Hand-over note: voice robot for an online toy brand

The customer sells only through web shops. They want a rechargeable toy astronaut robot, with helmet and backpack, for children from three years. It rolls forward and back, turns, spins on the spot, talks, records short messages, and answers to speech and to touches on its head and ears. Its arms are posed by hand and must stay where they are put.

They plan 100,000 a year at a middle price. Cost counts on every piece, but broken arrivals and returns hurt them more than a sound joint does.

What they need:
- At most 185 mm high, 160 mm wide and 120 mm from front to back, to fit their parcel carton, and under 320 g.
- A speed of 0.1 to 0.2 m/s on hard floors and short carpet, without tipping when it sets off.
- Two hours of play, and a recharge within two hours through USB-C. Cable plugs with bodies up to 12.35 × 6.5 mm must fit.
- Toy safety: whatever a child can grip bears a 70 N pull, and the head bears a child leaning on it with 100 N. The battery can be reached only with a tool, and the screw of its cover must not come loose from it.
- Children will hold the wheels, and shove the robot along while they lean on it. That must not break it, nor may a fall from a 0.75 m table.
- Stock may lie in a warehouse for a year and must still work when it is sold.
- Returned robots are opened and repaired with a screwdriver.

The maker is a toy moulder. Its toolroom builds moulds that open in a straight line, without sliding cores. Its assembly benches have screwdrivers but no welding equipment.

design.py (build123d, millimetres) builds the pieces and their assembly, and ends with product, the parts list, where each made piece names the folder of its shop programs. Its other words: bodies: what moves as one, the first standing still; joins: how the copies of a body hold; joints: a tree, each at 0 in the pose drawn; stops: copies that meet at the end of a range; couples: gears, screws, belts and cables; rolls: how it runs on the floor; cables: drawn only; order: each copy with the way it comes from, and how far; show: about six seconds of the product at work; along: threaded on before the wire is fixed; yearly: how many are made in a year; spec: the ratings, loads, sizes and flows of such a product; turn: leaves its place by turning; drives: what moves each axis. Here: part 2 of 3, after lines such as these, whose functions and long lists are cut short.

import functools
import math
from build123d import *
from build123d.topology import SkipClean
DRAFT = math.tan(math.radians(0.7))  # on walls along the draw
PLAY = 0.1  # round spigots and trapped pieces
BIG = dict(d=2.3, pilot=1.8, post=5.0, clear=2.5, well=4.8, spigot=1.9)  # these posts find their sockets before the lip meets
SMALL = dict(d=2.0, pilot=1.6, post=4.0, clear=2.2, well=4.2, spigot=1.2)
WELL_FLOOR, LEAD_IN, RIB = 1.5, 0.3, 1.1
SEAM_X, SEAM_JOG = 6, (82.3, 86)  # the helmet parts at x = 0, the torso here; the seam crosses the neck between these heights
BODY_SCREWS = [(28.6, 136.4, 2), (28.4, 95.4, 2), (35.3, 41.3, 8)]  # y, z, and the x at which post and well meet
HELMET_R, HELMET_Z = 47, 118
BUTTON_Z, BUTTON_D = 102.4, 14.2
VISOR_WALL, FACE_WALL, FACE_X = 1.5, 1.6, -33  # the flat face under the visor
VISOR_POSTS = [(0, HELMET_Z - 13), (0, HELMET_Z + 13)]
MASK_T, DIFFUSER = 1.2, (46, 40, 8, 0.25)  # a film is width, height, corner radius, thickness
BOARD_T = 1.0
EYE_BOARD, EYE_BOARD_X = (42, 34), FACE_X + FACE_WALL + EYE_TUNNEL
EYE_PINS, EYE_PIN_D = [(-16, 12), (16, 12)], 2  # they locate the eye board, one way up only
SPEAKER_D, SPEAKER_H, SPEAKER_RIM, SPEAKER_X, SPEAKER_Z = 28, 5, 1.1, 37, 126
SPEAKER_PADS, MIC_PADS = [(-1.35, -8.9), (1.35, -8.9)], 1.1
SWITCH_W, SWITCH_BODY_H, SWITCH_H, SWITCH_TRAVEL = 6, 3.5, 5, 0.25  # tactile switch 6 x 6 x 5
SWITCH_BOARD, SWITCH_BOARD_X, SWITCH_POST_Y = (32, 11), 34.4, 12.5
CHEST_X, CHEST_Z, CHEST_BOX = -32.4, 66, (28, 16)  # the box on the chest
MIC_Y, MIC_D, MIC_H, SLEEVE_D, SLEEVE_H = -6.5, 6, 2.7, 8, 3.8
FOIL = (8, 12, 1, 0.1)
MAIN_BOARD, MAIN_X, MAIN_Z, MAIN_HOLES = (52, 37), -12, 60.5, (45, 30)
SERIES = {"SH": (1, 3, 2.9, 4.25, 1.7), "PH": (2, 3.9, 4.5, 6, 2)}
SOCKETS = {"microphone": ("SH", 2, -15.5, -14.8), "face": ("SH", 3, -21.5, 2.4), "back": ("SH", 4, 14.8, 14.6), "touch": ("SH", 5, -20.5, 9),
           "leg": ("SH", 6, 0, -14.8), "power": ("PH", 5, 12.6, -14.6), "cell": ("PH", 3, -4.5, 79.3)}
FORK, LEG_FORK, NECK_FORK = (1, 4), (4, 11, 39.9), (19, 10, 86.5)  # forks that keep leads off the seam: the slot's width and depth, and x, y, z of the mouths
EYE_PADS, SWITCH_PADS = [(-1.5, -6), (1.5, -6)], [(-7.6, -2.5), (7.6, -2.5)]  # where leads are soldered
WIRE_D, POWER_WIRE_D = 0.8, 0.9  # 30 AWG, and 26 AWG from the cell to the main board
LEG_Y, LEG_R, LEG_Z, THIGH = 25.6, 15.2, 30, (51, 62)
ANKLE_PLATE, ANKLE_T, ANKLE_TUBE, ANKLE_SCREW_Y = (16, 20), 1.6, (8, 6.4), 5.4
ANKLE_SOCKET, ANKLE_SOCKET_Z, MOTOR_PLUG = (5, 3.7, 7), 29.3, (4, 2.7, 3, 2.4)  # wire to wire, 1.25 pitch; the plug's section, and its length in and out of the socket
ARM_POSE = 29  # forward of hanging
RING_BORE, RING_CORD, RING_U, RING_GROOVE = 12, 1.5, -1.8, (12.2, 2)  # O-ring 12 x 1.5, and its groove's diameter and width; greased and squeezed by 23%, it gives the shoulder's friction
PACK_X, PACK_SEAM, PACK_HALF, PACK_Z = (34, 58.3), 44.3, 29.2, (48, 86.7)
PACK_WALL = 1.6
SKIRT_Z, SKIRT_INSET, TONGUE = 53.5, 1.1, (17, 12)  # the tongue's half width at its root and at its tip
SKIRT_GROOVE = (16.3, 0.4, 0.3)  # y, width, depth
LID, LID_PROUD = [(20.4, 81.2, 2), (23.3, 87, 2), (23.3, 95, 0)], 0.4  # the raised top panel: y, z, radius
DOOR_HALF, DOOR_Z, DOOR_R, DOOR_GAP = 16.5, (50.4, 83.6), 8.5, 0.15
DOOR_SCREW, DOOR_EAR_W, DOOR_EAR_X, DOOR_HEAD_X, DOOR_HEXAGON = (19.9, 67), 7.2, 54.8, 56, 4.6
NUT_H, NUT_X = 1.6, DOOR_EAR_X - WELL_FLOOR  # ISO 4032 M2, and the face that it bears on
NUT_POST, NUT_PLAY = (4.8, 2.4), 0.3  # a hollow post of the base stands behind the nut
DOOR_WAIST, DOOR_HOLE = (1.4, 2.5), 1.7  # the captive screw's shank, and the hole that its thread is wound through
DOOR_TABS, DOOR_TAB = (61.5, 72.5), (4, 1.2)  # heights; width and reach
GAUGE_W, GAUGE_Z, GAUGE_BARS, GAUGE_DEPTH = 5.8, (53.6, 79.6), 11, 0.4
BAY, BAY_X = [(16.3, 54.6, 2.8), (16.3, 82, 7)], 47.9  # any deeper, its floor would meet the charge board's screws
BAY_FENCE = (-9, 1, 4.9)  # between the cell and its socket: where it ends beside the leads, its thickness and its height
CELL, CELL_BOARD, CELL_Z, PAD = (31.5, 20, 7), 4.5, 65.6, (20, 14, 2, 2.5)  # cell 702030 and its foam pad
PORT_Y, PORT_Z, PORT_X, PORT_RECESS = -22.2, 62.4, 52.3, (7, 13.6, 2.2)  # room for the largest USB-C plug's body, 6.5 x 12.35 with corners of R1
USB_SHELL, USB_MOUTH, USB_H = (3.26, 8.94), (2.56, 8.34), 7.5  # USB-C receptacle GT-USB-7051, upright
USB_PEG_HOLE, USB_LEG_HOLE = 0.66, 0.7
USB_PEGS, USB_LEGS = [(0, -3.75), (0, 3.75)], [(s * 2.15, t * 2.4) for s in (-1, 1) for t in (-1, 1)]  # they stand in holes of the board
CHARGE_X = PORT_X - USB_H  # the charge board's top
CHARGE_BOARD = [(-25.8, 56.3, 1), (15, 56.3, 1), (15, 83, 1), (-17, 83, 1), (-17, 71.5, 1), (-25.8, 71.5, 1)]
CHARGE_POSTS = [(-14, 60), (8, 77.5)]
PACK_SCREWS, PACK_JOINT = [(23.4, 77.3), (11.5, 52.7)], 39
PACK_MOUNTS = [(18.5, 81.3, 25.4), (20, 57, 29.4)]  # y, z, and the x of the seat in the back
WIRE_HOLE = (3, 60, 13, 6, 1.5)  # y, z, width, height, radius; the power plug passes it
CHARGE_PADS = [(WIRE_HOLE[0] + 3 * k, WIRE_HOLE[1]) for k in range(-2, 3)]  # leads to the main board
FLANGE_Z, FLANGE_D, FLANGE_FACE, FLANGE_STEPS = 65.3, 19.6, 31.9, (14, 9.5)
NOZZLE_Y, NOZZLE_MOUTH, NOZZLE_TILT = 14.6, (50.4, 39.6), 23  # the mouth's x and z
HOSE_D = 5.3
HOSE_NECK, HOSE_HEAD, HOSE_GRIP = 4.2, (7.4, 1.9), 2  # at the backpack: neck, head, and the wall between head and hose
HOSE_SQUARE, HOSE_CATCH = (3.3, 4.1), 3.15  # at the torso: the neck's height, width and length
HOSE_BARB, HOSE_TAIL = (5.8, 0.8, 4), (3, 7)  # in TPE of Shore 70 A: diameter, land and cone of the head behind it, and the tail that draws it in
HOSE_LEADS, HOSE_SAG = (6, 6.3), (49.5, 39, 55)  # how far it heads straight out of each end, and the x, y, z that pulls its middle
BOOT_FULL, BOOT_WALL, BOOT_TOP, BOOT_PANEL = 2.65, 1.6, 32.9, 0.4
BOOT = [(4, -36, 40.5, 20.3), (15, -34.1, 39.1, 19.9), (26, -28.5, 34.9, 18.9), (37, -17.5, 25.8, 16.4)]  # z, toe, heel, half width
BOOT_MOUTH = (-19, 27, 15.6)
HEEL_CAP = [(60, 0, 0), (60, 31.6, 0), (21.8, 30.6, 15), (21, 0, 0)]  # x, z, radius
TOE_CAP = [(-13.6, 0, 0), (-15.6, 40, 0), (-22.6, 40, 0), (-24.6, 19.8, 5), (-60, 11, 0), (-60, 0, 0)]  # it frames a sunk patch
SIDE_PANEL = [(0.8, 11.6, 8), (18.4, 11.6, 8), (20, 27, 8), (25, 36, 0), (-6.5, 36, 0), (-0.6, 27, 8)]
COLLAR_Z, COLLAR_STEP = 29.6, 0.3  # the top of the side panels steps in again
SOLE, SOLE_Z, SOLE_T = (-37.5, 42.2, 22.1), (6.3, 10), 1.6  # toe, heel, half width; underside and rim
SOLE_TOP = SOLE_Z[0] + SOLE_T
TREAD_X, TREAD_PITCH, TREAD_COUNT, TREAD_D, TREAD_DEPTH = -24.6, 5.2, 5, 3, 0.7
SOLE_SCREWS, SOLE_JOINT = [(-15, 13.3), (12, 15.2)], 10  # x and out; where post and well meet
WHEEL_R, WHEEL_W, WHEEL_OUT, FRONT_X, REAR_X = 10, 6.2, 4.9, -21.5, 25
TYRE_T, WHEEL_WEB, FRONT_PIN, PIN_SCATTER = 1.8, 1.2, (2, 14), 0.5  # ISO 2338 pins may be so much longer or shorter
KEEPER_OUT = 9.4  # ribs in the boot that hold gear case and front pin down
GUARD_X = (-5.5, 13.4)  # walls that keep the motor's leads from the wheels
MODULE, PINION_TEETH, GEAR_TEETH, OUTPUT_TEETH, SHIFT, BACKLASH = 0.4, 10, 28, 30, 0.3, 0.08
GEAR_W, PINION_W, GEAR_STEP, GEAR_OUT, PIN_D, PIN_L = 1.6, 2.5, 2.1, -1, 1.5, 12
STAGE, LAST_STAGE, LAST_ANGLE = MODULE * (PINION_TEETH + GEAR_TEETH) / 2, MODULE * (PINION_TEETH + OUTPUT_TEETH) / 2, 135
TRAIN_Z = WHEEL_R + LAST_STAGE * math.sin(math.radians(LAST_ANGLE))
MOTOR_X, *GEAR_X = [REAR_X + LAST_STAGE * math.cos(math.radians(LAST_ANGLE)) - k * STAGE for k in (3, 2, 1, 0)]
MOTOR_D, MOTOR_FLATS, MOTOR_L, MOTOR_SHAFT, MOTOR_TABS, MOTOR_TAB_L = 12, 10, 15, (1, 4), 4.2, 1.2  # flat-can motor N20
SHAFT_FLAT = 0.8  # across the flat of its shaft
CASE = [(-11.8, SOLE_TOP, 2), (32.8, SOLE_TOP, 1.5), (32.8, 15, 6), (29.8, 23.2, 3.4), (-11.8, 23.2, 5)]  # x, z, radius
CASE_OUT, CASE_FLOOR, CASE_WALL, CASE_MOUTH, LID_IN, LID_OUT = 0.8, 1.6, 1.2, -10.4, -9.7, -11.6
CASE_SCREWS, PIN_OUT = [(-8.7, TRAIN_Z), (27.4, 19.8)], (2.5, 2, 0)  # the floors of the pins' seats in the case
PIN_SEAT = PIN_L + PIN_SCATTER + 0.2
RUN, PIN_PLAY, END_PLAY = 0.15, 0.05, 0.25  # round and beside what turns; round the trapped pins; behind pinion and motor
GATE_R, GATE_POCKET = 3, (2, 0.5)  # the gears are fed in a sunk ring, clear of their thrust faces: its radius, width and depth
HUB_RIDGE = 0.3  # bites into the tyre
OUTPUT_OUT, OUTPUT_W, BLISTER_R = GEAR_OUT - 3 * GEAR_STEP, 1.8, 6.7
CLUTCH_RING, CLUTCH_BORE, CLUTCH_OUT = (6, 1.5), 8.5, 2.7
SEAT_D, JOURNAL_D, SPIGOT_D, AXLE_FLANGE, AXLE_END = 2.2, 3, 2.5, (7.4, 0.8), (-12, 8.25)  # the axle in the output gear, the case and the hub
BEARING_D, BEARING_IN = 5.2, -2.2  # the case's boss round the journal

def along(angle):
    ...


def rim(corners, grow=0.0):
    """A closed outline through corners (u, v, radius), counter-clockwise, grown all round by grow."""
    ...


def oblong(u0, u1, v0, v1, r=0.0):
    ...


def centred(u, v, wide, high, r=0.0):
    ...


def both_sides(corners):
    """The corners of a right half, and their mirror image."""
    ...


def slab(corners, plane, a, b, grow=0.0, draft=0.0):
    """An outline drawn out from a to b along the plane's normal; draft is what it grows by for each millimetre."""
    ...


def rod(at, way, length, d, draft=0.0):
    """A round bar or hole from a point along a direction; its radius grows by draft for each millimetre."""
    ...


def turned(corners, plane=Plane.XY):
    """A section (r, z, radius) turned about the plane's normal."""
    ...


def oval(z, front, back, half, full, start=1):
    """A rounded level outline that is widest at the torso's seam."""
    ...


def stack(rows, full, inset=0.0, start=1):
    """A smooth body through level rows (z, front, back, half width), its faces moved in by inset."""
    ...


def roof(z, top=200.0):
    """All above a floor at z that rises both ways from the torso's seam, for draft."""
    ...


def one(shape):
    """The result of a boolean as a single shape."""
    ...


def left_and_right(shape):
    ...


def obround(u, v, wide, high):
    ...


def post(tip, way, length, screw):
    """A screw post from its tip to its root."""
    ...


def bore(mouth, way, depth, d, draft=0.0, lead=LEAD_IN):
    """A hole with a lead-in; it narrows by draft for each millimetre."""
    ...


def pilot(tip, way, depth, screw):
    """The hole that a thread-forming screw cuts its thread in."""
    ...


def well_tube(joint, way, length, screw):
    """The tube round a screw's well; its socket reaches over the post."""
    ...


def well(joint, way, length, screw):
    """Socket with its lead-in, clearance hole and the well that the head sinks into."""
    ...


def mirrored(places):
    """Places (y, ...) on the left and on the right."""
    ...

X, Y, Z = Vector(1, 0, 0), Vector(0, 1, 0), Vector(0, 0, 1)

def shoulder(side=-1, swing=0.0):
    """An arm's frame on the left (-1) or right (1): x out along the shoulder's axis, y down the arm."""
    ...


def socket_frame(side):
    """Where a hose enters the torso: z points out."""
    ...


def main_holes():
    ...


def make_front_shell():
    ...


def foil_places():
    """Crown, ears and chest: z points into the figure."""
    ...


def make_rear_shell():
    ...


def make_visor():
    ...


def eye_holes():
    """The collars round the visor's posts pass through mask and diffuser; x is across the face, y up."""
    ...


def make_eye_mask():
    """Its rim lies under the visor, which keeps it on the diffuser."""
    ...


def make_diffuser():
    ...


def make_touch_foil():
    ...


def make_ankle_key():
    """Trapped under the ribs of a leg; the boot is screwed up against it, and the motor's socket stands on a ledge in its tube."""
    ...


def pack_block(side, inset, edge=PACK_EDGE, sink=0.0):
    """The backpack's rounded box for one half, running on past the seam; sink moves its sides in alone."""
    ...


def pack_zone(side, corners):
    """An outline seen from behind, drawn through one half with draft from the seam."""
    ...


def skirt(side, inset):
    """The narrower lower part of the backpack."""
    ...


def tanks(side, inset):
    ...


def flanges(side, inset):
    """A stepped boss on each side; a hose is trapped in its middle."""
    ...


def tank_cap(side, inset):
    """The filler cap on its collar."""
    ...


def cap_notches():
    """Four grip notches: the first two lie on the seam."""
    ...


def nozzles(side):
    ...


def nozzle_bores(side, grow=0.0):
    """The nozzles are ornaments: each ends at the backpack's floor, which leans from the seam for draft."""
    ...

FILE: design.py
@functools.cache
def pack_skin(side):
    (root, tip), (y, wide, deep) = TONGUE, SKIRT_GROOVE
    full = both_sides([(tip, 40, 0), (tip, SKIRT_Z - root + tip, 0), (root, SKIRT_Z, 0.8), (40, SKIRT_Z, 0), (40, 100, 0)])
    with BuildPart() as body:
        add(skirt(side, 0))
        if side > 0:
            add([slab(centred(s * y, 50, wide, 12), Plane.YZ, 52, 60) - skirt(side, deep) for s in (-1, 1)], mode=Mode.SUBTRACT)
        add(pack_block(side, 0) & pack_zone(side, full))
        add(pack_block(side, -LID_PROUD) & pack_zone(side, both_sides(LID)))
        add([*tanks(side, 0), tank_cap(side, 0), *flanges(side, 0)])
        add(pack_half(side), mode=Mode.INTERSECT)
        add([nozzle & pack_half(side) for nozzle in nozzles(side)])
        add([*cap_notches(), *nozzle_bores(side)], mode=Mode.SUBTRACT)
    return body.part


@functools.cache
def pack_room(side, inset=PACK_WALL):
    with BuildPart() as room:
        add(pack_block(side, inset) & pack_zone(side, oblong(-40, 40, SKIRT_Z + inset, 100)))
        add(skirt(side, inset))
        add([*tanks(side, inset * 0.9), tank_cap(side, inset), *flanges(side, inset)])
    return room.part


def pack_half(side):
    """All on one side of the backpack's seam, which turns back at the bottom to run through the nozzles."""
    (x, z), lean = NOZZLE_MOUTH, math.tan(math.radians(NOZZLE_TILT))
    line = [(x + (z - 20) * lean, 20, 0), (PACK_SEAM, z + (x - PACK_SEAM) / lean, 0), (PACK_SEAM, 120, 0)]
    return slab([*line, (0, 120, 0), (0, 20, 0)] if side < 0 else [*line[::-1], (90, 20, 0), (90, 120, 0)], Plane.XZ, -60, 60)


def hose_seats():
    """Half of each hole lies in the base and half in the cover."""
    return left_and_right(rod((PACK_SEAM, PACK_HALF, FLANGE_Z), Y, 5, HOSE_NECK + PLAY))


def door_outline():
    return oblong(-DOOR_HALF, DOOR_HALF, *DOOR_Z, DOOR_R)


def door_ear():
    y, z = DOOR_SCREW
    half = DOOR_EAR_W / 2
    return [(DOOR_HALF - 0.4, z - half, 0), (y + half - 0.1, z - half, half - 0.5), (y + half - 0.1, z + half, half - 0.5), (DOOR_HALF - 0.4, z + half, 0)]


def cover_pockets(grow=0.0):
    """Door seat, cell bay, the seat of the door's ear and the charging recess, all drawn toward +x."""
    return [slab(door_outline(), Plane.YZ, PACK_X[1] - PACK_WALL - grow, 62, DOOR_GAP + grow, DRAFT), slab(both_sides(BAY), Plane.YZ, BAY_X - grow, 58, grow - 0.1, DRAFT),
            slab(door_ear(), Plane.YZ, DOOR_EAR_X - grow, 62, DOOR_GAP + grow, DRAFT),
            slab(centred(PORT_Y, PORT_Z, *PORT_RECESS), Plane.YZ, PORT_X - grow, 62, grow, DRAFT)]


def tab_windows():
    """Under the rim of the door seat, where the door's tabs hook in."""
    wide, reach = DOOR_TAB
    return [slab(oblong(-DOOR_HALF - reach - DOOR_GAP, 0.9 - DOOR_HALF, z - wide / 2 - PLAY, z + wide / 2 + PLAY), Plane.YZ, PACK_X[1] - PACK_WALL, BAY_X - 2, 0, DRAFT) for z in DOOR_TABS]


@functools.cache
def make_backpack_base():
    back, behind_nut = CHARGE_X - BOARD_T, Vector(NUT_X - NUT_H - NUT_PLAY, *DOOR_SCREW)
    with BuildPart() as room:
        add(pack_room(-1))
        add([well_tube((PACK_JOINT, y, z), -X, 8, SMALL) for y, z in mirrored(PACK_SCREWS)] + [post((back, y, z), -X, 10, SMALL) for y, z in CHARGE_POSTS], mode=Mode.SUBTRACT)
        add([post((x + 9, y, z), -X, 5, BIG) for y, z, x in mirrored(PACK_MOUNTS[1:])], mode=Mode.SUBTRACT)
    with BuildPart() as base:
        add(pack_skin(-1))
        add([post((x, y, z), X, PACK_X[0] + 1.2 - x, BIG) for y, z, x in mirrored(PACK_MOUNTS)])
        add(room.part, mode=Mode.SUBTRACT)
        add(hose_seats(), mode=Mode.SUBTRACT)
        add([well((PACK_JOINT, y, z), -X, 6, SMALL) for y, z in mirrored(PACK_SCREWS)] + [pilot((back, y, z), -X, 8, SMALL) for y, z in CHARGE_POSTS], mode=Mode.SUBTRACT)
        add([pilot((x, y, z), X, 7.8, BIG) for y, z, x in mirrored(PACK_MOUNTS)] + [slab(centred(*WIRE_HOLE), Plane.YZ, 30, 37)], mode=Mode.SUBTRACT)
        add(rod(behind_nut, -X, behind_nut.X - PACK_X[0] - 1, NUT_POST[0], DRAFT))
        add(bore(behind_nut, -X, behind_nut.X - PACK_X[0] - PACK_WALL - 2, NUT_POST[1], 0.8 * DRAFT), mode=Mode.SUBTRACT)
    return base.part


@functools.cache
def make_backpack_cover():
    (y, z), (end, thick, high), top = DOOR_SCREW, BAY_FENCE, CELL_Z + CELL[1] / 2 + PLAY
    with BuildPart() as room:
        add(pack_room(1))
        add([slab(door_outline(), Plane.YZ, PACK_X[1] - PACK_WALL - 1.2, 62, 1.25, DRAFT), slab(both_sides(BAY), Plane.YZ, BAY_X - 1.2, 58, 1.1, DRAFT), *cover_pockets(1.2)[2:]], mode=Mode.SUBTRACT)
        add(slab(oblong(PORT_Y, -BAY[0][0], PORT_Z - PORT_RECESS[1] / 2, PORT_Z + PORT_RECESS[1] / 2), Plane.YZ, PORT_X - 1.2, 58, 0, DRAFT), mode=Mode.SUBTRACT)  # the recess and the bay share one wall
        add([rod((NUT_X - NUT_H, y, z), X, 5.2, 7, DRAFT)] + [post((PACK_JOINT, *at), X, 20, SMALL) for at in mirrored(PACK_SCREWS)], mode=Mode.SUBTRACT)
    with BuildPart() as cover:
        add(pack_skin(1))
        add(room.part, mode=Mode.SUBTRACT)
        add([post((PACK_JOINT, *at), X, 9.5, SMALL) for at in mirrored(PACK_SCREWS)])  # the posts reach across the seam
        add([*hose_seats(), *cover_pockets()], mode=Mode.SUBTRACT)
        add(slab(oblong(end, BAY[0][0] + 0.4, top, top + thick), Plane.YZ, BAY_X - 0.5, BAY_X + high, 0, -DRAFT))
        add(slab(obround(PORT_Y, PORT_Z, *USB_SHELL), Plane.YZ, PORT_X - 3, PORT_X + 1, 2 * PLAY), mode=Mode.SUBTRACT)
        add([*tab_windows(), slab(centred(*SOCKETS["cell"][2:], *socket_size("cell")[:2]), Plane.YZ, BAY_X - 2, BAY_X + 1, 3 * PLAY)], mode=Mode.SUBTRACT)
        add([pilot((PACK_JOINT, *at), X, 7.5, SMALL) for at in mirrored(PACK_SCREWS)] + [rod((NUT_X - 1, y, z), X, 4, SMALL["clear"])], mode=Mode.SUBTRACT)
        with BuildSketch(Plane.YZ.offset(NUT_X)):
            with Locations((y, z)):
                RegularPolygon(1.97, 6, major_radius=False, rotation=30)  # keys a nut ISO 4032 M2, and grips it until the base shuts it in
        extrude(amount=-3, mode=Mode.SUBTRACT)
    return cover.part


def make_battery_door():
    face, (wide, reach), (y, z), (low, high) = PACK_X[1], DOOR_TAB, DOOR_SCREW, GAUGE_Z
    under, half, pitch = face - PACK_WALL, GAUGE_W / 2, (high - low - 3.2) / GAUGE_BARS
    gauge = both_sides([(half - 1.4, low, 0), (half, low + 2.2, 0), (half, high - 2.2, 0), (half - 1.4, high, 0)])
    with BuildPart() as door:
        add([slab(door_outline(), Plane.YZ, under, 62), slab(door_ear(), Plane.YZ, DOOR_EAR_X, 62)])
        add(pack_skin(1), mode=Mode.INTERSECT)
        add(slab(gauge, Plane.YZ, face - GAUGE_DEPTH, 62), mode=Mode.SUBTRACT)
        add([slab(centred(0, high - 0.8 - (k + 0.5) * pitch, GAUGE_W - (2.8 if k == 0 else 1.2), pitch - 0.4), Plane.YZ, under + 0.5, face - 0.1) for k in range(GAUGE_BARS)])
        for height in DOOR_TABS:
            tab = [(under - 1.35, DOOR_HALF - 1.3, 0), (under + 0.3, DOOR_HALF - 1.3, 0), (under + 0.3, DOOR_HALF, 0), (under - 0.15, DOOR_HALF, 0), (under - 0.25, DOOR_HALF + reach, 0.2), (under - 1.2, DOOR_HALF + reach, 0.2)]
            add(slab([(u, -v, r) for u, v, r in tab[::-1]], Plane.XY, height - wide / 2, height + wide / 2))
        with BuildSketch(Plane.YZ.offset(DOOR_HEAD_X)):
            with Locations((y, z)):
                RegularPolygon(DOOR_HEXAGON / 2, 6, major_radius=False)
        extrude(amount=4, mode=Mode.SUBTRACT)
        add(rod((DOOR_EAR_X - 1, y, z), X, 4, DOOR_HOLE), mode=Mode.SUBTRACT)
    return door.part


def make_cell_pad():
    with BuildPart() as pad:
        with BuildSketch():
            RectangleRounded(*PAD[:3])
        extrude(amount=PAD[-1])
    return pad.part


def hose_path():
    start, end = Vector(PACK_SEAM, FLANGE_FACE, FLANGE_Z), socket_frame(1)
    return Edge.make_bezier(start, start + Y * HOSE_LEADS[0], Vector(HOSE_SAG), end.origin + end.z_dir * HOSE_LEADS[1], end.origin)


@functools.cache
def make_right_hose():
    """Solid and soft, with a square-shouldered head behind each wall. The backpack's halves close round one; the other is drawn into the open rear shell by its tail."""
    path, r, (head_d, head_t), (barb_d, land, cone), (tail_d, tail_l) = hose_path(), HOSE_NECK / 2, HOSE_HEAD, HOSE_BARB, HOSE_TAIL
    grip, tail = HOSE_GRIP + PLAY, HOSE_CATCH + land + cone
    head = [(0, -0.5, 0), (r, -0.5, 0), (r, grip, 0), (head_d / 2, grip, 0), (head_d / 2, grip + head_t, 0.5), (0, grip + head_t, 0)]
    barb = [(0, HOSE_CATCH, 0), (barb_d / 2, HOSE_CATCH, 0), (barb_d / 2, HOSE_CATCH + land, 0.5), (tail_d / 2, tail, 2), (tail_d / 2, tail + tail_l, 0.8), (0, tail + tail_l, 0)]
    with BuildPart() as hose:
        sweep(Face(Wire.make_circle(HOSE_D / 2, Plane(path @ 0, x_dir=-Z, z_dir=Y))), path)
        add(slab(centred(0, 0, *HOSE_SQUARE, 0.6), socket_frame(1), 0.3, -HOSE_CATCH - 0.3))
        add([turned(head, Plane(path @ 0, x_dir=-Z, z_dir=-Y)), turned(barb, Plane(path @ 1, x_dir=-Z, z_dir=-socket_frame(1).z_dir))])
    return hose.part


def make_left_hose():
    return mirror(make_right_hose(), Plane.XZ)


# ---------------------------------------------------------------- boots and drives; those of the left side, where outboard is -y

def level_zone(low, high):
    return slab(oblong(-80, 80, -80, 80), Plane.XY, low, high)


def oval_slab(outline, low, high, grow=0.0, draft=0.0):
    toe, heel, half = outline
    return Solid.make_loft([oval(z, toe - g, heel + g, half + g, BOOT_FULL) for z, g in ((low, grow), (high, grow + draft * (high - low)))], ruled=True)


def boot_row(z):
    """Toe, heel and half width at any height, on the curve through BOOT."""
    weights = [math.prod((z - b[0]) / (a[0] - b[0]) for b in BOOT if b is not a) for a in BOOT]
    return (z, *(sum(w * row[i] for w, row in zip(weights, BOOT)) for i in (1, 2, 3)))


def boot_layer(inset, low=SOLE_TOP, high=BOOT_TOP):
    return stack([boot_row(low + k * (high - low) / 3) for k in range(4)], BOOT_FULL, inset)


def boot_room(inset=BOOT_WALL):
    return boot_layer(inset, SOLE_TOP - 2, LEG_Z - inset)


def boot_mouth():
    toe, heel, half = BOOT_MOUTH
    return one(slab(oblong(toe, heel, -half, half, half - 0.3), Plane.XY, LEG_Z - 1, BOOT_TOP + 1, 0, 3 * DRAFT) & roof(LEG_Z))


def sole_screws():
    return [(x, y) for y, x in mirrored([(out, x) for x, out in SOLE_SCREWS])]


@functools.cache
def make_boot():
    """The same on both sides: raised heel and toe caps, a sunk patch on the toe and sunk side panels."""
    pin_top, case_top = WHEEL_R + FRONT_PIN[0] / 2 + 0.05, CASE[-1][1] + 0.05
    zone = lambda corners: slab(corners, Plane.XZ, -30, 30)
    with BuildPart() as ribs:
        add([post((x, y, SOLE_JOINT), Z, 22, SMALL) for x, y in sole_screws()])
        add([slab(centred(x, y + math.copysign(4, y), 1.1, 6), Plane.XY, SOLE_JOINT + 1.5, 30, 0, 0.8 * DRAFT) for x, y in sole_screws()])  # ties to the wall
        add([slab(oblong(-40, FRONT_X + 2, y - half, y + half), Plane.XY, pin_top, 30, 0, 0.8 * DRAFT) for y, half in ((-KEEPER_OUT, 0.5), (0, 0.6), (KEEPER_OUT, 0.5))])
        add([slab(oblong(x, 20, y - 0.5, y + 0.5), Plane.XY, case_top, 30, 0, DRAFT) for x, y in ((GUARD_X[0], -KEEPER_OUT), (GUARD_X[1], 0), (GUARD_X[0], KEEPER_OUT))])
        add([slab(centred(x, 0, RIB, 2 * half), Plane.XY, case_top, 30, 0, DRAFT) for x, half in zip(GUARD_X, (KEEPER_OUT + 0.5, SOLE_SCREWS[1][1]))])
        add(boot_room(1), mode=Mode.INTERSECT)
    with SkipClean(), BuildPart() as boot:
        add(boot_layer(-BOOT_PANEL), clean=False)
        add(boot_room(), mode=Mode.SUBTRACT, clean=False)
        add(zone(oblong(-59, 59, 1, 39)) - zone(HEEL_CAP) - zone(TOE_CAP) - boot_layer(0, 6, 35), mode=Mode.SUBTRACT, clean=False)
        add(zone(SIDE_PANEL) - boot_layer(BOOT_PANEL, 6, 35), mode=Mode.SUBTRACT, clean=False)
        add((zone(SIDE_PANEL) & level_zone(COLLAR_Z, 34)) - boot_layer(BOOT_PANEL + COLLAR_STEP, 6, 35), mode=Mode.SUBTRACT, clean=False)
        add(ribs.part, clean=False)
        add([boot_mouth(), *(pilot((x, y, SOLE_JOINT), Z, 8, SMALL) for x, y in sole_screws())], mode=Mode.SUBTRACT, clean=False)
        add([slab(centred(SEAM_X, 0, *ANKLE_TUBE, 1.5), Plane.XY, LEG_Z - 3, LEG_Z + 1, PLAY / 2), *(rod((SEAM_X, y, LEG_Z - 3), Z, 4, SMALL["clear"]) for y in (-ANKLE_SCREW_Y, ANKLE_SCREW_Y))], mode=Mode.SUBTRACT, clean=False)
    return boot.part


def across(x, z, a, b, d, draft=0.0):
    """A round bar or hole across the boot, from a to b outboard."""
    return rod((x, -a, z), Y * math.copysign(1, a - b), abs(b - a), d, draft)


def pin_seat(x, mouth, floor):
    """The blind hole of a gear pin, with a lead-in."""
    return bore((x, -mouth, TRAIN_Z), Y * math.copysign(1, mouth - floor), abs(floor - mouth), PIN_D + PIN_PLAY)


def gate_pocket(face=Plane.XY):
    """A ring with sloped sides, sunk into a face: room for what is left of a gear's gate."""
    inner, outer, deep = GATE_R - GATE_POCKET[0] / 2, GATE_R + GATE_POCKET[0] / 2, GATE_POCKET[1]
    return turned([(inner + 0.15, -deep, 0), (outer - 0.15, -deep, 0), (outer, 0, 0), (inner, 0, 0)], face)


def blister(grow):
    """Room for the output gear under the sole."""
    a, b, r = OUTPUT_OUT - OUTPUT_W - 0.5 - grow, OUTPUT_OUT + 0.4 + grow, BLISTER_R + grow
    return turned([(0, a - 0.2, 0), (r, a, 0.2 + grow / 2), (r, b, 0.2 + grow / 2), (0, b + 0.2, 0)], Plane((REAR_X, 0, WHEEL_R), x_dir=Z, z_dir=-Y))

@functools.cache
def make_left_sole():
    (toe, heel, half), (low, high) = SOLE, SOLE_Z
    rows = [(low, toe + 0.5, heel - 0.5, half - 0.5), ((low + high) / 2, toe, heel, half), (high, toe + 0.3, heel - 0.3, half - 0.3)]
    block = lambda x0, x1, a, b, top: slab(oblong(x0, x1, -b, -a), Plane.XY, top, SOLE_TOP - 0.5, 0, DRAFT)
    inner, outer, front, back = WHEEL_OUT - WHEEL_W / 2, WHEEL_OUT + WHEEL_W / 2, CASE[0][0], CASE[1][0]
    pin_d, pin = FRONT_PIN[0], (FRONT_PIN[1] + PIN_SCATTER) / 2
    with BuildPart() as sole:
        add(stack(rows, BOOT_FULL))
        add(oval_slab(SOLE, SOLE_TOP, high + 1, -1.3, DRAFT), mode=Mode.SUBTRACT)
        add(blister(1.1) & level_zone(0, SOLE_TOP - 0.5))
        add([well_tube((x, y, SOLE_JOINT), -Z, 4.2, SMALL) for x, y in sole_screws()])
        # seats of the front wheel's pin, a thrust pad for the driven hub, fences round the gear case, and a stop behind the motor
        add([block(FRONT_X - 2.3, FRONT_X + 2.3, a, b, WHEEL_R + pin_d / 2) for a, b in ((WHEEL_OUT - pin - 1.1, inner - 0.5), (outer + 0.5, WHEEL_OUT + pin + 1.1))])
        add(block(REAR_X - 2.5, REAR_X + 2.5, AXLE_END[1] + 2 * PLAY, AXLE_END[1] + 1.5, WHEEL_R + 2))
        add([block(front - 1.3, front - PLAY, -7, -2, 10.6), block(back + PLAY, back + 1.3, -6, -1, 10.6), block(MOTOR_X - 1.5, MOTOR_X + 1.5, CASE_OUT + MOTOR_L + END_PLAY, CASE_OUT + MOTOR_L + END_PLAY + 1.2, TRAIN_Z - 3)])
        add([block(x, x + 4, LID_OUT - 1.3, LID_OUT - PLAY, 10.6) for x in (-4, 17)] + [block(x, x + 4, CASE_OUT + PLAY, CASE_OUT + 1.3, top) for x, top in ((-10, 9.2), (7, 10.6))])
        add([slab(centred(x, -WHEEL_OUT, 2 * WHEEL_R + 1, WHEEL_W + 0.8, 0.8), Plane.XY, low - 1, SOLE_TOP + 0.01) for x in (FRONT_X, REAR_X)], mode=Mode.SUBTRACT)
        add([slab(centred(REAR_X, -inner, AXLE_FLANGE[0] + 0.8, 2 * (inner - CASE_OUT + PLAY)), Plane.XY, low - 1, SOLE_TOP + 0.01), across(REAR_X, WHEEL_R, BEARING_IN - 0.3, inner, BEARING_D + 2 * PLAY)], mode=Mode.SUBTRACT)
        add([blister(0) & level_zone(0, SOLE_TOP + 0.01), slab(obround(FRONT_X, WHEEL_R + 2, pin_d + 0.04, pin_d + 4.04), Plane.XZ, WHEEL_OUT - pin - PLAY, WHEEL_OUT + pin + PLAY)], mode=Mode.SUBTRACT)
        add([well((x, y, SOLE_JOINT), -Z, 5, SMALL) for x, y in sole_screws()], mode=Mode.SUBTRACT)
        add([across(TREAD_X + k * TREAD_PITCH, low + TREAD_DEPTH - TREAD_D / 2, -30, 30, TREAD_D) for k in range(TREAD_COUNT)], mode=Mode.SUBTRACT)
    return sole.part


def make_right_sole():
    return mirror(make_left_sole(), Plane.XZ)


@functools.cache
def make_left_gear_case():
    floor, guard = CASE_OUT - CASE_FLOOR, SOLE_SCREWS[1][1] - 3.4
    can, mouths = centred(MOTOR_X, TRAIN_Z, MOTOR_D, MOTOR_FLATS, 3.5), (floor, floor, GEAR_OUT - GEAR_STEP + 0.2)
    with BuildPart() as case:
        add(slab(CASE, Plane.XZ, CASE_MOUTH, CASE_OUT, 0, -DRAFT))
        add(slab(CASE, Plane.XZ, CASE_MOUTH - 1, floor, -CASE_WALL, -DRAFT), mode=Mode.SUBTRACT)
        add(slab(oblong(REAR_X - BLISTER_R, REAR_X + BLISTER_R, 5, 11), Plane.XZ, floor, CASE_MOUTH - 1, 0, DRAFT), mode=Mode.SUBTRACT)  # open over the blister
        add([slab(can, Plane.XZ, CASE_OUT + 8, CASE_OUT - 0.5, 1.1, DRAFT), *(across(x, TRAIN_Z, 0, out + 0.9, 3.6) for x, out in zip(GEAR_X[:2], PIN_OUT))])  # the motor's sleeve, and bosses for the pins
        add(slab(oblong(GUARD_X[1] - 0.5, GUARD_X[1] + 0.5, SOLE_TOP + 0.4, CASE[-1][1] - 0.4), Plane.XZ, guard, CASE_OUT - 0.5, 0, 0.8 * DRAFT))  # the wall before the tyre
        add(slab(can, Plane.XZ, CASE_OUT, CASE_OUT + 9, 0.04, 0.8 * DRAFT), mode=Mode.SUBTRACT)
        add([post((x, -LID_IN, z), -Y, floor - LID_IN + 0.5, dict(post=4.5)) for x, z in CASE_SCREWS])
        add([across(REAR_X, WHEEL_R, BEARING_IN, CASE_OUT, BEARING_D), across(GEAR_X[2], TRAIN_Z, mouths[2], 0, 3.6)])
        add([pin_seat(*seat) for seat in zip(GEAR_X, mouths, PIN_OUT)], mode=Mode.SUBTRACT)
        add(gate_pocket(Plane((GEAR_X[0], -floor, TRAIN_Z), z_dir=Y)), mode=Mode.SUBTRACT)  # the first gear runs on the floor itself
        for k, x in enumerate(GEAR_X[1:], 1):  # half collars keep each gear off the wheel before it
            tip = GEAR_OUT - k * GEAR_STEP + RUN
            add(one(across(x, TRAIN_Z, tip, 0, 3.8, DRAFT) & slab(oblong(x + 0.05, x + 5, 0, 30), Plane.XZ, tip - 1, 1, 0, DRAFT)) - pin_seat(x, tip, PIN_OUT[k]))
        add([across(MOTOR_X, TRAIN_Z, floor - 0.1, CASE_OUT + 1, 5.5), bore((REAR_X, -CASE_OUT, WHEEL_R), Y, 5, JOURNAL_D + RUN), *(pilot((x, -LID_IN, z), -Y, 8.5, SMALL) for x, z in CASE_SCREWS)], mode=Mode.SUBTRACT)
    return case.part


@functools.cache
def make_left_gear_lid():
    mouths, floors = [GEAR_OUT - k * GEAR_STEP - GEAR_W - PINION_W - RUN for k in range(3)], [out - PIN_SEAT for out in PIN_OUT]
    with BuildPart() as lid:
        add([slab(CASE, Plane.XZ, LID_OUT, CASE_MOUTH), slab(CASE, Plane.XZ, CASE_MOUTH, LID_IN, -CASE_WALL - 0.08)])
        add(across(GEAR_X[2], TRAIN_Z, floors[2] - 0.9, LID_OUT + 0.5, 3.8))
        add([across(x, TRAIN_Z, mouth, LID_IN - 0.3, 3.6, DRAFT) for x, mouth in zip(GEAR_X, mouths)])
        add(across(REAR_X, WHEEL_R, LID_IN, LID_OUT, SEAT_D + 1.9))
        add(across(MOTOR_X, TRAIN_Z, CASE_OUT - MOTOR_SHAFT[1] - END_PLAY, LID_IN - 0.3, 2, DRAFT))  # keeps the pinion on the shaft
        add([pin_seat(*seat) for seat in zip(GEAR_X, mouths, floors)], mode=Mode.SUBTRACT)
        add([bore((REAR_X, -LID_IN, WHEEL_R), Y, 3, SEAT_D + RUN), *(across(x, z, LID_OUT - 1, 0, SMALL["clear"]) for x, z in CASE_SCREWS)], mode=Mode.SUBTRACT)
    return lid.part


def make_right_gear_case():
    return mirror(make_left_gear_case(), Plane.XZ)


def make_right_gear_lid():
    return mirror(make_left_gear_lid(), Plane.XZ)


def toothed(teeth, shift):
    """The outline of an involute spur gear of 20 degrees, with a tooth on +x."""
    pitch, angle = MODULE * teeth / 2, math.radians(20)
    base, root, tip = pitch * math.cos(angle), pitch + MODULE * (shift - 1.25), pitch + MODULE * (shift + (0.9 if shift > 0 else 1))
    half = (math.pi / 2 + 2 * shift * math.tan(angle)) / teeth - BACKLASH / 4 / pitch + math.tan(angle) - angle
    flank = lambda r: half - math.tan(math.acos(min(base / r, 1))) + math.acos(min(base / r, 1))
    start, edges = max(base, root), []
    for k in range(teeth):
        at = lambda r, s, step=0: along(math.degrees(2 * math.pi * (k + step) / teeth + s * flank(r))) * r
        middle = start + 0.45 * (tip - start)
        edges += [Edge.make_three_point_arc(at(start, -1), at(middle, -1), at(tip, -1)), Edge.make_line(at(tip, -1), at(tip, 1)), Edge.make_three_point_arc(at(tip, 1), at(middle, 1), at(start, 1))]
        gap = [at(start, 1), at(root, 1), at(root, -1, 1), at(start, -1, 1)] if root < base else [at(root, 1), at(root, -1, 1)]
        edges += [Edge.make_line(a, b) for a, b in zip(gap, gap[1:])]
    return Face(Wire(edges))


def shaft_flat(start, play=0.0):
    """What the flat takes off the motor's shaft, where the pinion sits."""
    return slab(oblong(SHAFT_FLAT - MOTOR_SHAFT[0] / 2 + play, 2, -2, 2), Plane.XY, start, start + PINION_W)


def make_pinion():
    """The flat carries the torque; the flat's shoulder and a post of the lid keep it in place."""
    with BuildPart() as pinion:
        extrude(toothed(PINION_TEETH, SHIFT), amount=PINION_W, dir=(0, 0, -1))
        add(bore((0, 0, 0), -Z, PINION_W, MOTOR_SHAFT[0] + PIN_PLAY) - shaft_flat(-PINION_W, PIN_PLAY / 2), mode=Mode.SUBTRACT)
    return pinion.part


def make_compound_gear():
    with BuildPart() as gear:
        extrude(toothed(GEAR_TEETH, -SHIFT), amount=GEAR_W, dir=(0, 0, -1))
        extrude(toothed(PINION_TEETH, SHIFT), amount=GEAR_W + PINION_W, dir=(0, 0, -1))
        add(gate_pocket(), mode=Mode.SUBTRACT)
        add(bore((0, 0, 0), -Z, 6, PIN_D + RUN), mode=Mode.SUBTRACT)
    return gear.part


def make_output_gear():
    with BuildPart() as gear:
        extrude(toothed(OUTPUT_TEETH, -SHIFT), amount=OUTPUT_W, dir=(0, 0, -1))
        add(rod((0, 0, -1), -Z, OUTPUT_OUT - LID_IN - RUN - 1, 4.4))
        add(gate_pocket(), mode=Mode.SUBTRACT)
        add(bore((0, 0, 0), -Z, 6, SEAT_D - 0.08, 0, 0.15), mode=Mode.SUBTRACT)  # pressed over the axle's knurl, up to its shoulder
    return gear.part


def axle_section():
    """Radius and distance outboard: the output gear's seat and shoulder, the journal, the clutch's flange and drum, and the hub's spigot."""
    (inner, outer), seat, journal, spigot, drum, flange = AXLE_END, SEAT_D / 2, JOURNAL_D / 2, SPIGOT_D / 2, CLUTCH_RING[0] / 2, AXLE_FLANGE[0] / 2
    back, face, end = CASE_OUT + RUN, CASE_OUT + RUN + AXLE_FLANGE[1], WHEEL_OUT - WHEEL_WEB / 2 - RUN
    return [(0, inner), (seat - 0.2, inner), (seat, inner + 0.3), (seat, OUTPUT_OUT), (journal - 0.1, OUTPUT_OUT), (journal, OUTPUT_OUT + 0.2), (journal, back), (flange - 0.2, back), (flange, back + 0.2),
            (flange, face - 0.2), (flange - 0.2, face), (drum, face), (drum, end - 0.6), (drum - 0.35, end), (spigot, end), (spigot, outer - 0.3), (spigot - 0.2, outer), (0, outer)]


def make_drive_axle():
    with BuildPart() as axle:
        with BuildSketch(Plane.XZ):
            Polygon(*axle_section(), align=None)
        revolve(axis=Axis.Z)
    return axle.part


def wheel_body(r, hole, ridge=0.0):
    """A hub, a web in the middle, a rim, and four ribs on each face."""
    w, web, hub, felloe = WHEEL_W / 2, WHEEL_WEB / 2, 2.3, r - 1.3
    crown = [(r, -0.9, 0), (r + ridge, -0.6, 0), (r + ridge, 0.6, 0), (r, 0.9, 0)] if ridge else [(r, 0, 0)]
    with BuildPart() as wheel:
        add(turned([(0, -w, 0), (hub, -w, 0), (hub + 0.05, -web, 0), (felloe - 0.05, -web, 0), (felloe, -w, 0), (r - 0.3, -w, 0), (r - 0.04, 0.4 - w, 0), *crown, (r - 0.04, w - 0.4, 0), (r - 0.3, w, 0), (felloe, w, 0),
                    (felloe - 0.05, web, 0), (hub + 0.05, web, 0), (hub, w, 0), (0, w, 0)], Plane((0, 0, 0), x_dir=X + Y)))
        with PolarLocations(0, 2, angular_range=180):
            Box(2 * felloe + 0.6, 1, WHEEL_W - 0.8)
        add(bore((0, 0, -w), Z, 9, hole), mode=Mode.SUBTRACT)
    return wheel.part


def make_front_wheel():
    return wheel_body(WHEEL_R, FRONT_PIN[0] + RUN)


def make_drive_hub():
    """It runs free on the axle's spigot; only the clutch ring, squeezed in its cup, drives it."""
    w, web, hole = WHEEL_W / 2, WHEEL_WEB / 2, SPIGOT_D + PLAY
    with BuildPart() as hub:
        add(wheel_body(WHEEL_R - TYRE_T, hole, HUB_RIDGE))
        add([rod((0, 0, -w), Z, w, CLUTCH_BORE + 2.2, DRAFT), rod((0, 0, w), Z, AXLE_END[1] - WHEEL_OUT - w, 4.4)])
        add([bore((0, 0, -w), Z, w - web, CLUTCH_BORE, 0, 0.4), bore((0, 0, -web), Z, 9, hole)], mode=Mode.SUBTRACT)
    return hub.part


def make_tyre():
    """Stretched over the hub, with a groove round its tread."""
    w, inside = WHEEL_W / 2, WHEEL_R - TYRE_T - 0.2
    with BuildPart() as tyre:
        add(turned([(inside, -w, 0.2), (WHEEL_R, -w, 0.6), (WHEEL_R, -0.5, 0), (WHEEL_R - 0.2, 0, 0), (WHEEL_R, 0.5, 0), (WHEEL_R, w, 0.6), (inside, w, 0.2)]))
    return tyre.part


# ---------------------------------------------------------------- bare boards

def bare_board(corners, screws, hole, others):
    with BuildPart() as board:
        with BuildSketch():
            add(Face(rim(corners)))
            for x, y, d in [*((x, y, hole) for x, y in screws), *others]:
                with Locations((x, y)):
                    Circle(d / 2, mode=Mode.SUBTRACT)
        extrude(amount=BOARD_T)
    return board.part


# outline, screws, their hole, and the holes of pins and pegs
BOARDS = {"main": (centred(0, 0, *MAIN_BOARD, 2), [(y, z - MAIN_Z) for y, z in main_holes()], SMALL["clear"], []),
          "eye": (centred(0, 0, *EYE_BOARD, 6), eye_holes(), BIG["clear"], [(*at, EYE_PIN_D) for at in EYE_PINS]),
          "switch": (centred(0, 0, *SWITCH_BOARD, 2), [(-SWITCH_POST_Y, 0), (SWITCH_POST_Y, 0)], SMALL["clear"], []),
          "charge": (CHARGE_BOARD, CHARGE_POSTS, SMALL["clear"], [(PORT_Y + x, PORT_Z + y, d) for places, d in ((USB_PEGS, USB_PEG_HOLE), (USB_LEGS, USB_LEG_HOLE)) for x, y in places])}


def make_main_board():
    return bare_board(*BOARDS["main"])


def make_eye_board():
    return bare_board(*BOARDS["eye"])


def make_switch_board():
    return bare_board(*BOARDS["switch"])


def make_charge_board():
    return bare_board(*BOARDS["charge"])


# ---------------------------------------------------------------- bought parts

def pan_screw(d, length, head_d, head_h, point):
    """The head bears on z = 0; it has a cross recess."""
    r, tip = d / 2, [(0.1 * d, -length, 0), (d / 2, 0.8 * d - length, 0)] if point else [(0.38 * d, -length, 0), (d / 2, 0.12 * d - length, 0)]
    with BuildPart() as screw:
        add(turned([(0, -length, 0), *tip, (r, 0, 0), (head_d / 2, 0, 0), (head_d / 2, head_h, 0.35 * d), (0, head_h, 0)]))
        recess = [(-0.5 * d, head_h + 0.01, 0), (-0.15 * d, 0.3 * head_h, 0), (0.15 * d, 0.3 * head_h, 0), (0.5 * d, head_h + 0.01, 0)]
        add([slab(recess, plane, -0.1 * d, 0.1 * d) for plane in (Plane.XZ, Plane.YZ)], mode=Mode.SUBTRACT)
    return screw.part


def make_tapping_screw(d, length):
    return pan_screw(d, length, 1.9 * d, 0.83 * d, True)


def make_door_screw():
    """M2 x 6 with the head of ISO 7045, waisted so that it stays in the door."""
    waist, length = DOOR_WAIST
    with BuildPart() as screw:
        add(pan_screw(2, 6, 4, 1.6, False))
        add(turned(oblong(waist / 2, 2, -length, 0)), mode=Mode.SUBTRACT)
    return screw.part


def make_door_nut():
    with BuildPart() as nut:  # ISO 4032 M2
        with BuildSketch():
            RegularPolygon(2, 6, major_radius=False)
            Circle(1, mode=Mode.SUBTRACT)
        extrude(amount=NUT_H)
    return nut.part


def make_pin(d, length):
    with BuildPart() as pin:  # ISO 2338
        Cylinder(d / 2, length, align=(Align.CENTER, Align.CENTER, Align.MIN))
        chamfer(pin.edges().filter_by(GeomType.CIRCLE), d / 10)
    return pin.part


def make_o_ring(inside, cord):
    with BuildPart() as o_ring:
        Torus((inside + cord) / 2, cord / 2)
    return o_ring.part


def make_motor():
    """The can with its bearing boss and two solder tabs; the shaft points to +z."""
    with BuildPart() as motor:
        with BuildSketch():
            Circle(MOTOR_D / 2)
            Rectangle(MOTOR_D + 1, MOTOR_FLATS, mode=Mode.INTERSECT)
        extrude(amount=-MOTOR_L)
        add(rod((0, 0, 0), Z, 0.6, 4))
        add([slab(centred(x, 0, 0.3, 1.5), Plane.XY, -MOTOR_L, -MOTOR_L - MOTOR_TAB_L) for x in (-MOTOR_TABS, MOTOR_TABS)])
        add(rod((0, 0, 1), -Z, MOTOR_L, MOTOR_SHAFT[0] + 0.04), mode=Mode.SUBTRACT)
    return motor.part


def make_motor_shaft():
    d, length = MOTOR_SHAFT
    with BuildPart() as shaft:
        add(rod((0, 0, length), -Z, length + MOTOR_L - 1.1, d))
        chamfer(shaft.edges().filter_by(GeomType.CIRCLE), 0.1)
        add(shaft_flat(length - PINION_W), mode=Mode.SUBTRACT)
    return shaft.part


def make_cell():
    long, wide, thick = CELL
    with BuildPart() as cell:
        with Locations((-CELL_BOARD / 2, 0, thick / 2)):
            Box(long - CELL_BOARD, wide, thick)
        fillet(cell.edges().filter_by(Axis.X), 0.3 * thick)
        fillet(cell.faces().sort_by(Axis.X)[0].edges(), 0.12 * thick)
    return cell.part


def make_cell_protection():
    long, wide, thick = CELL
    with BuildPart() as board:
        with Locations(((long - CELL_BOARD) / 2, 0, thick / 2)):
            Box(CELL_BOARD, wide - 1.5, 3.6)
        fillet(board.faces().sort_by(Axis.X)[-1].edges(), 0.5)
    return board.part


def make_speaker():
    """The rim's front lies on z = 0; basket, magnet cup, and two solder pads at -y."""
    r, edge, tray = SPEAKER_D / 2, -SPEAKER_RIM, -3.1
    with BuildPart() as speaker:
        add(turned([(0, -SPEAKER_H, 0), (6.75, -SPEAKER_H, 0.5), (6.75, tray, 0), (11.4, tray, 0), (11.7, edge, 0), (r, edge, 0), (r, 0, 0), (r - 2, 0, 0), (r - 2, -0.4, 0), (r - 4.8, -0.4, 0), (4.9, -1.8, 0), (2.5, -0.8, 0), (0, -0.6, 0)]))
        add([rod((x, y, tray), -Z, -tray - 2.3, 2.2) for x, y in SPEAKER_PADS])
    return speaker.part


def make_microphone():
    """The back with its two pads lies on z = 0; the sound enters from +z."""
    with BuildPart() as capsule:
        Cylinder(MIC_D / 2, MIC_H, align=(Align.CENTER, Align.CENTER, Align.MIN))
        fillet(capsule.edges().filter_by(GeomType.CIRCLE), 0.2)
        add([rod((0, 0, MIC_H), Z, 0.2, 4.4), *(rod((x, 0, 0), -Z, 0.2, 1.3) for x in (-MIC_PADS, MIC_PADS))])
    return capsule.part


def make_switch_body():
    with BuildPart() as body:
        Box(SWITCH_W, SWITCH_W, SWITCH_BODY_H, align=(Align.CENTER, Align.CENTER, Align.MIN))
        with GridLocations(0, 4.5, 1, 2):
            Box(9, 0.7, 0.3, align=(Align.CENTER, Align.CENTER, Align.MIN))  # terminals
        add(rod((0, 0, SWITCH_BODY_H), -Z, 0.8 + SWITCH_TRAVEL, 3.6), mode=Mode.SUBTRACT)
    return body.part


def make_switch_plunger():
    with BuildPart() as plunger:
        add(rod((0, 0, SWITCH_H), -Z, SWITCH_H - SWITCH_BODY_H + 0.8, 3.5))
        chamfer(plunger.edges().group_by(Axis.Z)[-1], 0.15)
    return plunger.part


def make_usb_socket():
    """USB-C receptacle, upright: shell, mouth and tongue, two pegs and four legs."""
    with BuildPart() as socket:
        add(slab(obround(0, 0, *USB_SHELL), Plane.XY, 0, USB_H))
        add(slab(obround(0, 0, *USB_MOUTH), Plane.XY, USB_H - 6.2, USB_H), mode=Mode.SUBTRACT)
        add(slab(centred(0, 0, 0.7, 6.7), Plane.XY, 1, USB_H - 1.7))
        add([rod((x, y, 0), -Z, 0.7, 0.5) for x, y in USB_PEGS] + [rod((x, y, 1), -Z, 1 + BOARD_T, 0.5) for x, y in USB_LEGS])
        add([slab(centred(0.8 * x, y, 0.8, 0.4), Plane.XY, 0.6, 0.9) for x, y in USB_LEGS])
    return socket.part


def keyed(long, wide):
    """A plug's section, with its key."""
    return both_sides([(long / 2, -wide / 2, 0), (long / 2, wide / 2 - 0.5, 0), (long / 2 - 0.5, wide / 2 - 0.5, 0), (long / 2 - 0.5, wide / 2, 0)])


def socket_size(name):
    """Length, width and height of a socket, and how far its plug stands out of it."""
    series, ways, _, _ = SOCKETS[name]
    pitch, ends, *sizes = SERIES[series]
    return ((ways - 1) * pitch + ends, *sizes)


def make_socket(name):
    long, wide, high, _ = socket_size(name)
    with BuildPart() as socket:
        Box(long, wide, high, align=(Align.CENTER, Align.CENTER, Align.MIN))
        add(slab(keyed(long - 1, wide - 1), Plane.XY, 1, high), mode=Mode.SUBTRACT)
    return socket.part


def make_plug(name):
    long, wide, high, out = socket_size(name)
    with BuildPart() as plug:
        add([slab(keyed(long - 1, wide - 1), Plane.XY, 1, high, 0.01), slab(centred(0, 0, long, wide), Plane.XY, high, high + out)])
    return plug.part


def make_ankle_socket():
    """Its mouth lies on z = 0, and looks down."""
    with BuildPart() as socket:
        Box(*ANKLE_SOCKET, align=(Align.CENTER, Align.CENTER, Align.MIN))
        add(slab(keyed(*MOTOR_PLUG[:2]), Plane.XY, 0, MOTOR_PLUG[2]), mode=Mode.SUBTRACT)
    return socket.part


def make_motor_plug():
    long, wide, inside, outside = MOTOR_PLUG
    with BuildPart() as plug:
        add(slab(keyed(long, wide), Plane.XY, -outside, inside, 0.01))
    return plug.part


# ---------------------------------------------------------------- where things stand

SIDES = {-1: "left", 1: "right"}


def seat(at, way, x_dir=None):
    """The place of a piece whose z points along way."""
    return Plane(at, x_dir=x_dir, z_dir=way).location


def in_boot(side, x, z, out):
    return Vector(x, side * (LEG_Y + out), z)


def on_axle(side, x, z, out, way=1, phase=0.0):
    """Across a boot, with z outboard (way 1) or inboard (-1), turned up from +x by phase."""
    return seat(in_boot(side, x, z, out), Y * (side * way), X.rotate(Axis.Y, -phase))


def gear_phases():
    """Each wheel is turned so that a gap meets the tooth of the pinion before it."""
    phases = [0.0]
    for teeth, toward in [(GEAR_TEETH, 0)] * 3 + [(OUTPUT_TEETH, LAST_ANGLE - 180)]:
        phases.append(toward + 180 + 180 / teeth - (phases[-1] - toward) * PINION_TEETH / teeth)
    return phases[1:]


MAIN_TOP = Plane((MAIN_X + BOARD_T, 0, MAIN_Z), x_dir=Y, z_dir=X)
EYE_BACK = Plane((EYE_BOARD_X + BOARD_T, 0, HELMET_Z), x_dir=-Y, z_dir=-X)
SWITCH_BACK = Plane((SWITCH_BOARD_X - BOARD_T, 0, BUTTON_Z), x_dir=Y, z_dir=X)
CHARGE_BACK = Plane((CHARGE_X - BOARD_T, 0, 0), x_dir=Y, z_dir=X)
SPEAKER_FRONT = Plane((SPEAKER_X, 0, SPEAKER_Z), x_dir=Y, z_dir=X)
MIC_BACK = Plane((CHEST_X + FACE_WALL + SLEEVE_H, MIC_Y, CHEST_Z), x_dir=Y, z_dir=-X)
CELL_BASE = Plane((BAY_X, 0, CELL_Z), x_dir=-Y, z_dir=X)


def socket_place(name):
    """The cell's socket stands on the charge board, the others on the main board."""
    board = CHARGE_BACK.offset(BOARD_T) if name == "cell" else MAIN_TOP
    return Plane(board.from_local_coords(SOCKETS[name][2:]), x_dir=Y, z_dir=X)


def plug_pins(name):
    """Where the leads leave a plug."""
    (series, ways, _, _), (_, _, high, out) = SOCKETS[name], socket_size(name)
    return [socket_place(name).from_local_coords(((k - (ways - 1) / 2) * SERIES[series][0], 0, high + out)) for k in range(ways)]


def lead(colour, start, way, points, end, way_in, d=WIRE_D):
    """A lead from start to end through points, with the way that it leaves and arrives."""
    stops = [Vector(p) for p in (start, *points, end)]
    steps = [(b - a).normalized() / (b - a).length ** 0.5 for a, b in zip(stops, stops[1:])]
    ways = [Vector(way), *((a + b).normalized() for a, b in zip(steps, steps[1:])), Vector(way_in)]
    return {"d": d, "finish": f"{colour} pvc", "through": [["frame", listed(p), listed(w)] for p, w in zip(stops, ways)]}


def leads(starts, way, route, ends, way_in, colours=("red", "black"), d=WIRE_D):
    """Leads that run side by side; the route is x, y, z and the step from each lead to the next."""
    spread = lambda k: [Vector(x, y, z) + step * (k - (len(ends) - 1) / 2) for x, y, z, step in route]
    return [lead(colours[k], start, way, spread(k), end, way_in, d) for k, (start, end) in enumerate(zip(starts, ends))]


def leg_leads(side):
    """Through the fork on the crotch, and down the leg to the socket in its ankle key."""
    (x, y, z), pins = LEG_FORK, plug_pins("leg")[::-side][:2]
    row, x = X * -WIRE_D, x - FORK[1] + WIRE_D + 0.3
    route = [(x - 1, side * 4, 43.2, row / 2 + Y * (-side * 0.7)), (x, side * (y - 3), z + 0.3, row), (x, side * y, z, row), (x + 0.3, side * (y + 4), z + 0.4, row), (SEAM_X - 1.5, side * (LEG_Y - 4), z + 0.7, row)]
    return leads(pins, X, route, [in_boot(side, SEAM_X + s * 0.625, ANKLE_SOCKET_Z + ANKLE_SOCKET[2], 0) for s in (1, -1)], -Z)


def motor_leads(side):
    """The motor's own leads: from its plug over the gear case, and between the boot's two guard walls to its tabs."""
    pins = [in_boot(side, SEAM_X + s * 0.625, ANKLE_SOCKET_Z - MOTOR_PLUG[3], 0) for s in (1, -1)]
    route = [(*in_boot(side, x, z, out), -X) for x, z, out in ((SEAM_X, 23.3, 1.4), (SEAM_X, 21, 8), (SEAM_X - 2.5, 21.6, 14.5))]
    tabs = [in_boot(side, MOTOR_X + s * MOTOR_TABS, TRAIN_Z + 0.75, CASE_OUT + MOTOR_L + 0.7) for s in (1, -1)]
    return leads(pins, -Z, route, tabs, -Z)


def through_neck(side, k):
    """The way of the k-th lead from the main board's upper edge through a fork of the rear shell."""
    x, y, z = NECK_FORK
    x += FORK[1] - (k + 0.6) * WIRE_D
    return [(6, side * (13 + k), 76 + k * 0.4), (x - 1.5, side * (y + 0.3), z - 5), (x, side * y, z), (x, side * (y - 0.3), z + 4)]


def touch_leads():
    crown, left_ear, right_ear, _ = foil_places()
    ways = [(left_ear, [(19, -16, 101), (11, -36, 114)]), (crown, [(19, -7, 108), (10, -1, 145)]), (right_ear, [(18, 2, 103), (11, 34, 113)])]
    return [lead("white", pin, X, through_neck(-1, 2 - k) + points, foil.offset(FOIL[-1]).origin, -foil.z_dir) for k, (pin, (foil, points)) in enumerate(zip(plug_pins("touch")[::2], ways))]


def back_leads():
    """Two to the speaker and two to the switch board."""
    ends = [*(SPEAKER_FRONT.from_local_coords((*p, -3.9)) for p in SPEAKER_PADS), *(SWITCH_BACK.from_local_coords(p) for p in SWITCH_PADS)]
    ways = [(23, 2, 110), (23, 4, 110), (24, -3, 98), (25, 8, 98)]
    return [lead(colour, pin, X, [*through_neck(1, k), point], end, X) for k, (colour, pin, point, end) in enumerate(zip(("red", "black", "yellow", "blue"), plug_pins("back"), ways, ends))]


def face_leads():
    """Two to the eye board and one to the foil in the chest: all lie in the front shell."""
    *eyes, touch = plug_pins("face")
    chest = foil_places()[-1].offset(FOIL[-1])
    return [*leads(eyes, X, [(0, -20, 73.5, Y), (-1.5, -16, 83, Y), (-8, -7, 97, Y), (-17, 0, 110, Y)], [EYE_BACK.from_local_coords(p) for p in EYE_PADS[::-1]], -X),
            lead("white", touch, X, [(0.4, -17.8, 72.6), (-2, -9, 80.5), (-9, -3, 83.5), (-17, 2, 80), (-22, 5, 70)], chest.origin, -X)]


def microphone_leads():
    """Round the main board's lower edge."""
    route = [(-2.3, -15.5, 43.9, Y), (-3.2, -15.5, 40, Y), (-12.6, -15, 41, Y), (-18, -13, 48, Y), (-21, -8, 62, Y)]
    return leads(plug_pins("microphone"), X, route, [MIC_BACK.from_local_coords((s * MIC_PADS, 0, -0.2)) for s in SIDES], -X)


def power_leads():
    y, z = WIRE_HOLE[:2]
    route = [(7, 11, 48.5, Y * 2), (17, y + 2, z - 2.5, Y * 2), (28, y, z, Y * 2), (36, y, z, Y * 2)]
    return leads(plug_pins("power"), X, route, [CHARGE_BACK.from_local_coords(p) for p in CHARGE_PADS], X, ("green", "blue", "yellow", "black", "red"), POWER_WIRE_D)


def cell_leads():
    long, wide, thick = CELL
    roots = [CELL_BASE.from_local_coords(((long - CELL_BOARD) / 2 + s * 1.2, 0, thick / 2)) + Z * (wide - 1.5) / 2 for s in (1, 0, -1)]
    return [lead(colour, root, Z, [root + (0.8, 0.5, 3.4), pin + (3.3, -3.8, 0.8), pin + (2.2, -0.8, 0.3)], pin, -X, POWER_WIRE_D) for colour, root, pin in zip(("red", "yellow", "black"), roots, plug_pins("cell"))]


def listed(vector):
    return [round(v, 3) for v in Vector(vector)]


if __name__ == "__main__":
    phases, arms = gear_phases(), {s: shoulder(s, ARM_POSE).location for s in SIDES}
    screw_8, screw_14 = (make_tapping_screw(BIG["d"], length) for length in (8, 14))
    small_6, small_8 = (make_tapping_screw(SMALL["d"], length) for length in (6, 8))
    boot, foil, ankle_key, ankle_socket, motor_plug = make_boot(), make_touch_foil(), make_ankle_key(), make_ankle_socket(), make_motor_plug()
    motor, motor_shaft, pinion, gear, output_gear = make_motor(), make_motor_shaft(), make_pinion(), make_compound_gear(), make_output_gear()
    axle, hub, tyre, front_wheel = make_drive_axle(), make_drive_hub(), make_tyre(), make_front_wheel()
    gear_pin, wheel_pin, friction_ring, clutch_ring = make_pin(PIN_D, PIN_L), make_pin(*FRONT_PIN), make_o_ring(RING_BORE, RING_CORD), make_o_ring(*CLUTCH_RING)
    assembly = Compound(children=[
        Location() * make_front_shell(),  # Front shell-1
        Location() * make_rear_shell(),  # Rear shell-1
        *[seat((x + WELL_FLOOR, y, z), X) * screw_8 for y, z, x in mirrored(BODY_SCREWS)],  # Body screw
        Location() * make_visor(),  # Visor-1
        seat((FACE_X, 0, HELMET_Z), -X, -Y) * make_diffuser(),  # Diffuser-1
        seat((FACE_X - DIFFUSER[-1], 0, HELMET_Z), -X, -Y) * make_eye_mask(),  # Eye mask-1
        EYE_BACK.location * make_eye_board(),  # Eye board-1
        *[seat((EYE_BOARD_X + BOARD_T, y, z), X) * screw_14 for y, z in VISOR_POSTS],  # Visor screw
        MAIN_TOP.offset(-BOARD_T).location * make_main_board(),  # Main board-1
        *[seat((MAIN_X + BOARD_T, y, z), X) * small_8 for y, z in main_holes()],  # Main board screw
        socket_place("microphone").location * make_socket("microphone"),  # Microphone socket-1
        socket_place("microphone").location * make_plug("microphone"),  # Microphone plug-1
        socket_place("face").location * make_socket("face"),  # Face socket-1
        socket_place("face").location * make_plug("face"),  # Face plug-1
        socket_place("back").location * make_socket("back"),  # Back socket-1
        socket_place("back").location * make_plug("back"),  # Back plug-1
        socket_place("touch").location * make_socket("touch"),  # Touch socket-1
        socket_place("touch").location * make_plug("touch"),  # Touch plug-1
        socket_place("leg").location * make_socket("leg"),  # Leg socket-1
        socket_place("leg").location * make_plug("leg"),  # Leg plug-1
        socket_place("power").location * make_socket("power"),  # Power socket-1

        socket_place("power").location * make_plug("power"),  # Power plug-1
        socket_place("cell").location * make_socket("cell"),  # Cell socket-1
        socket_place("cell").location * make_plug("cell"),  # Cell plug-1
        *[place.location * foil for place in foil_places()],  # Touch foil
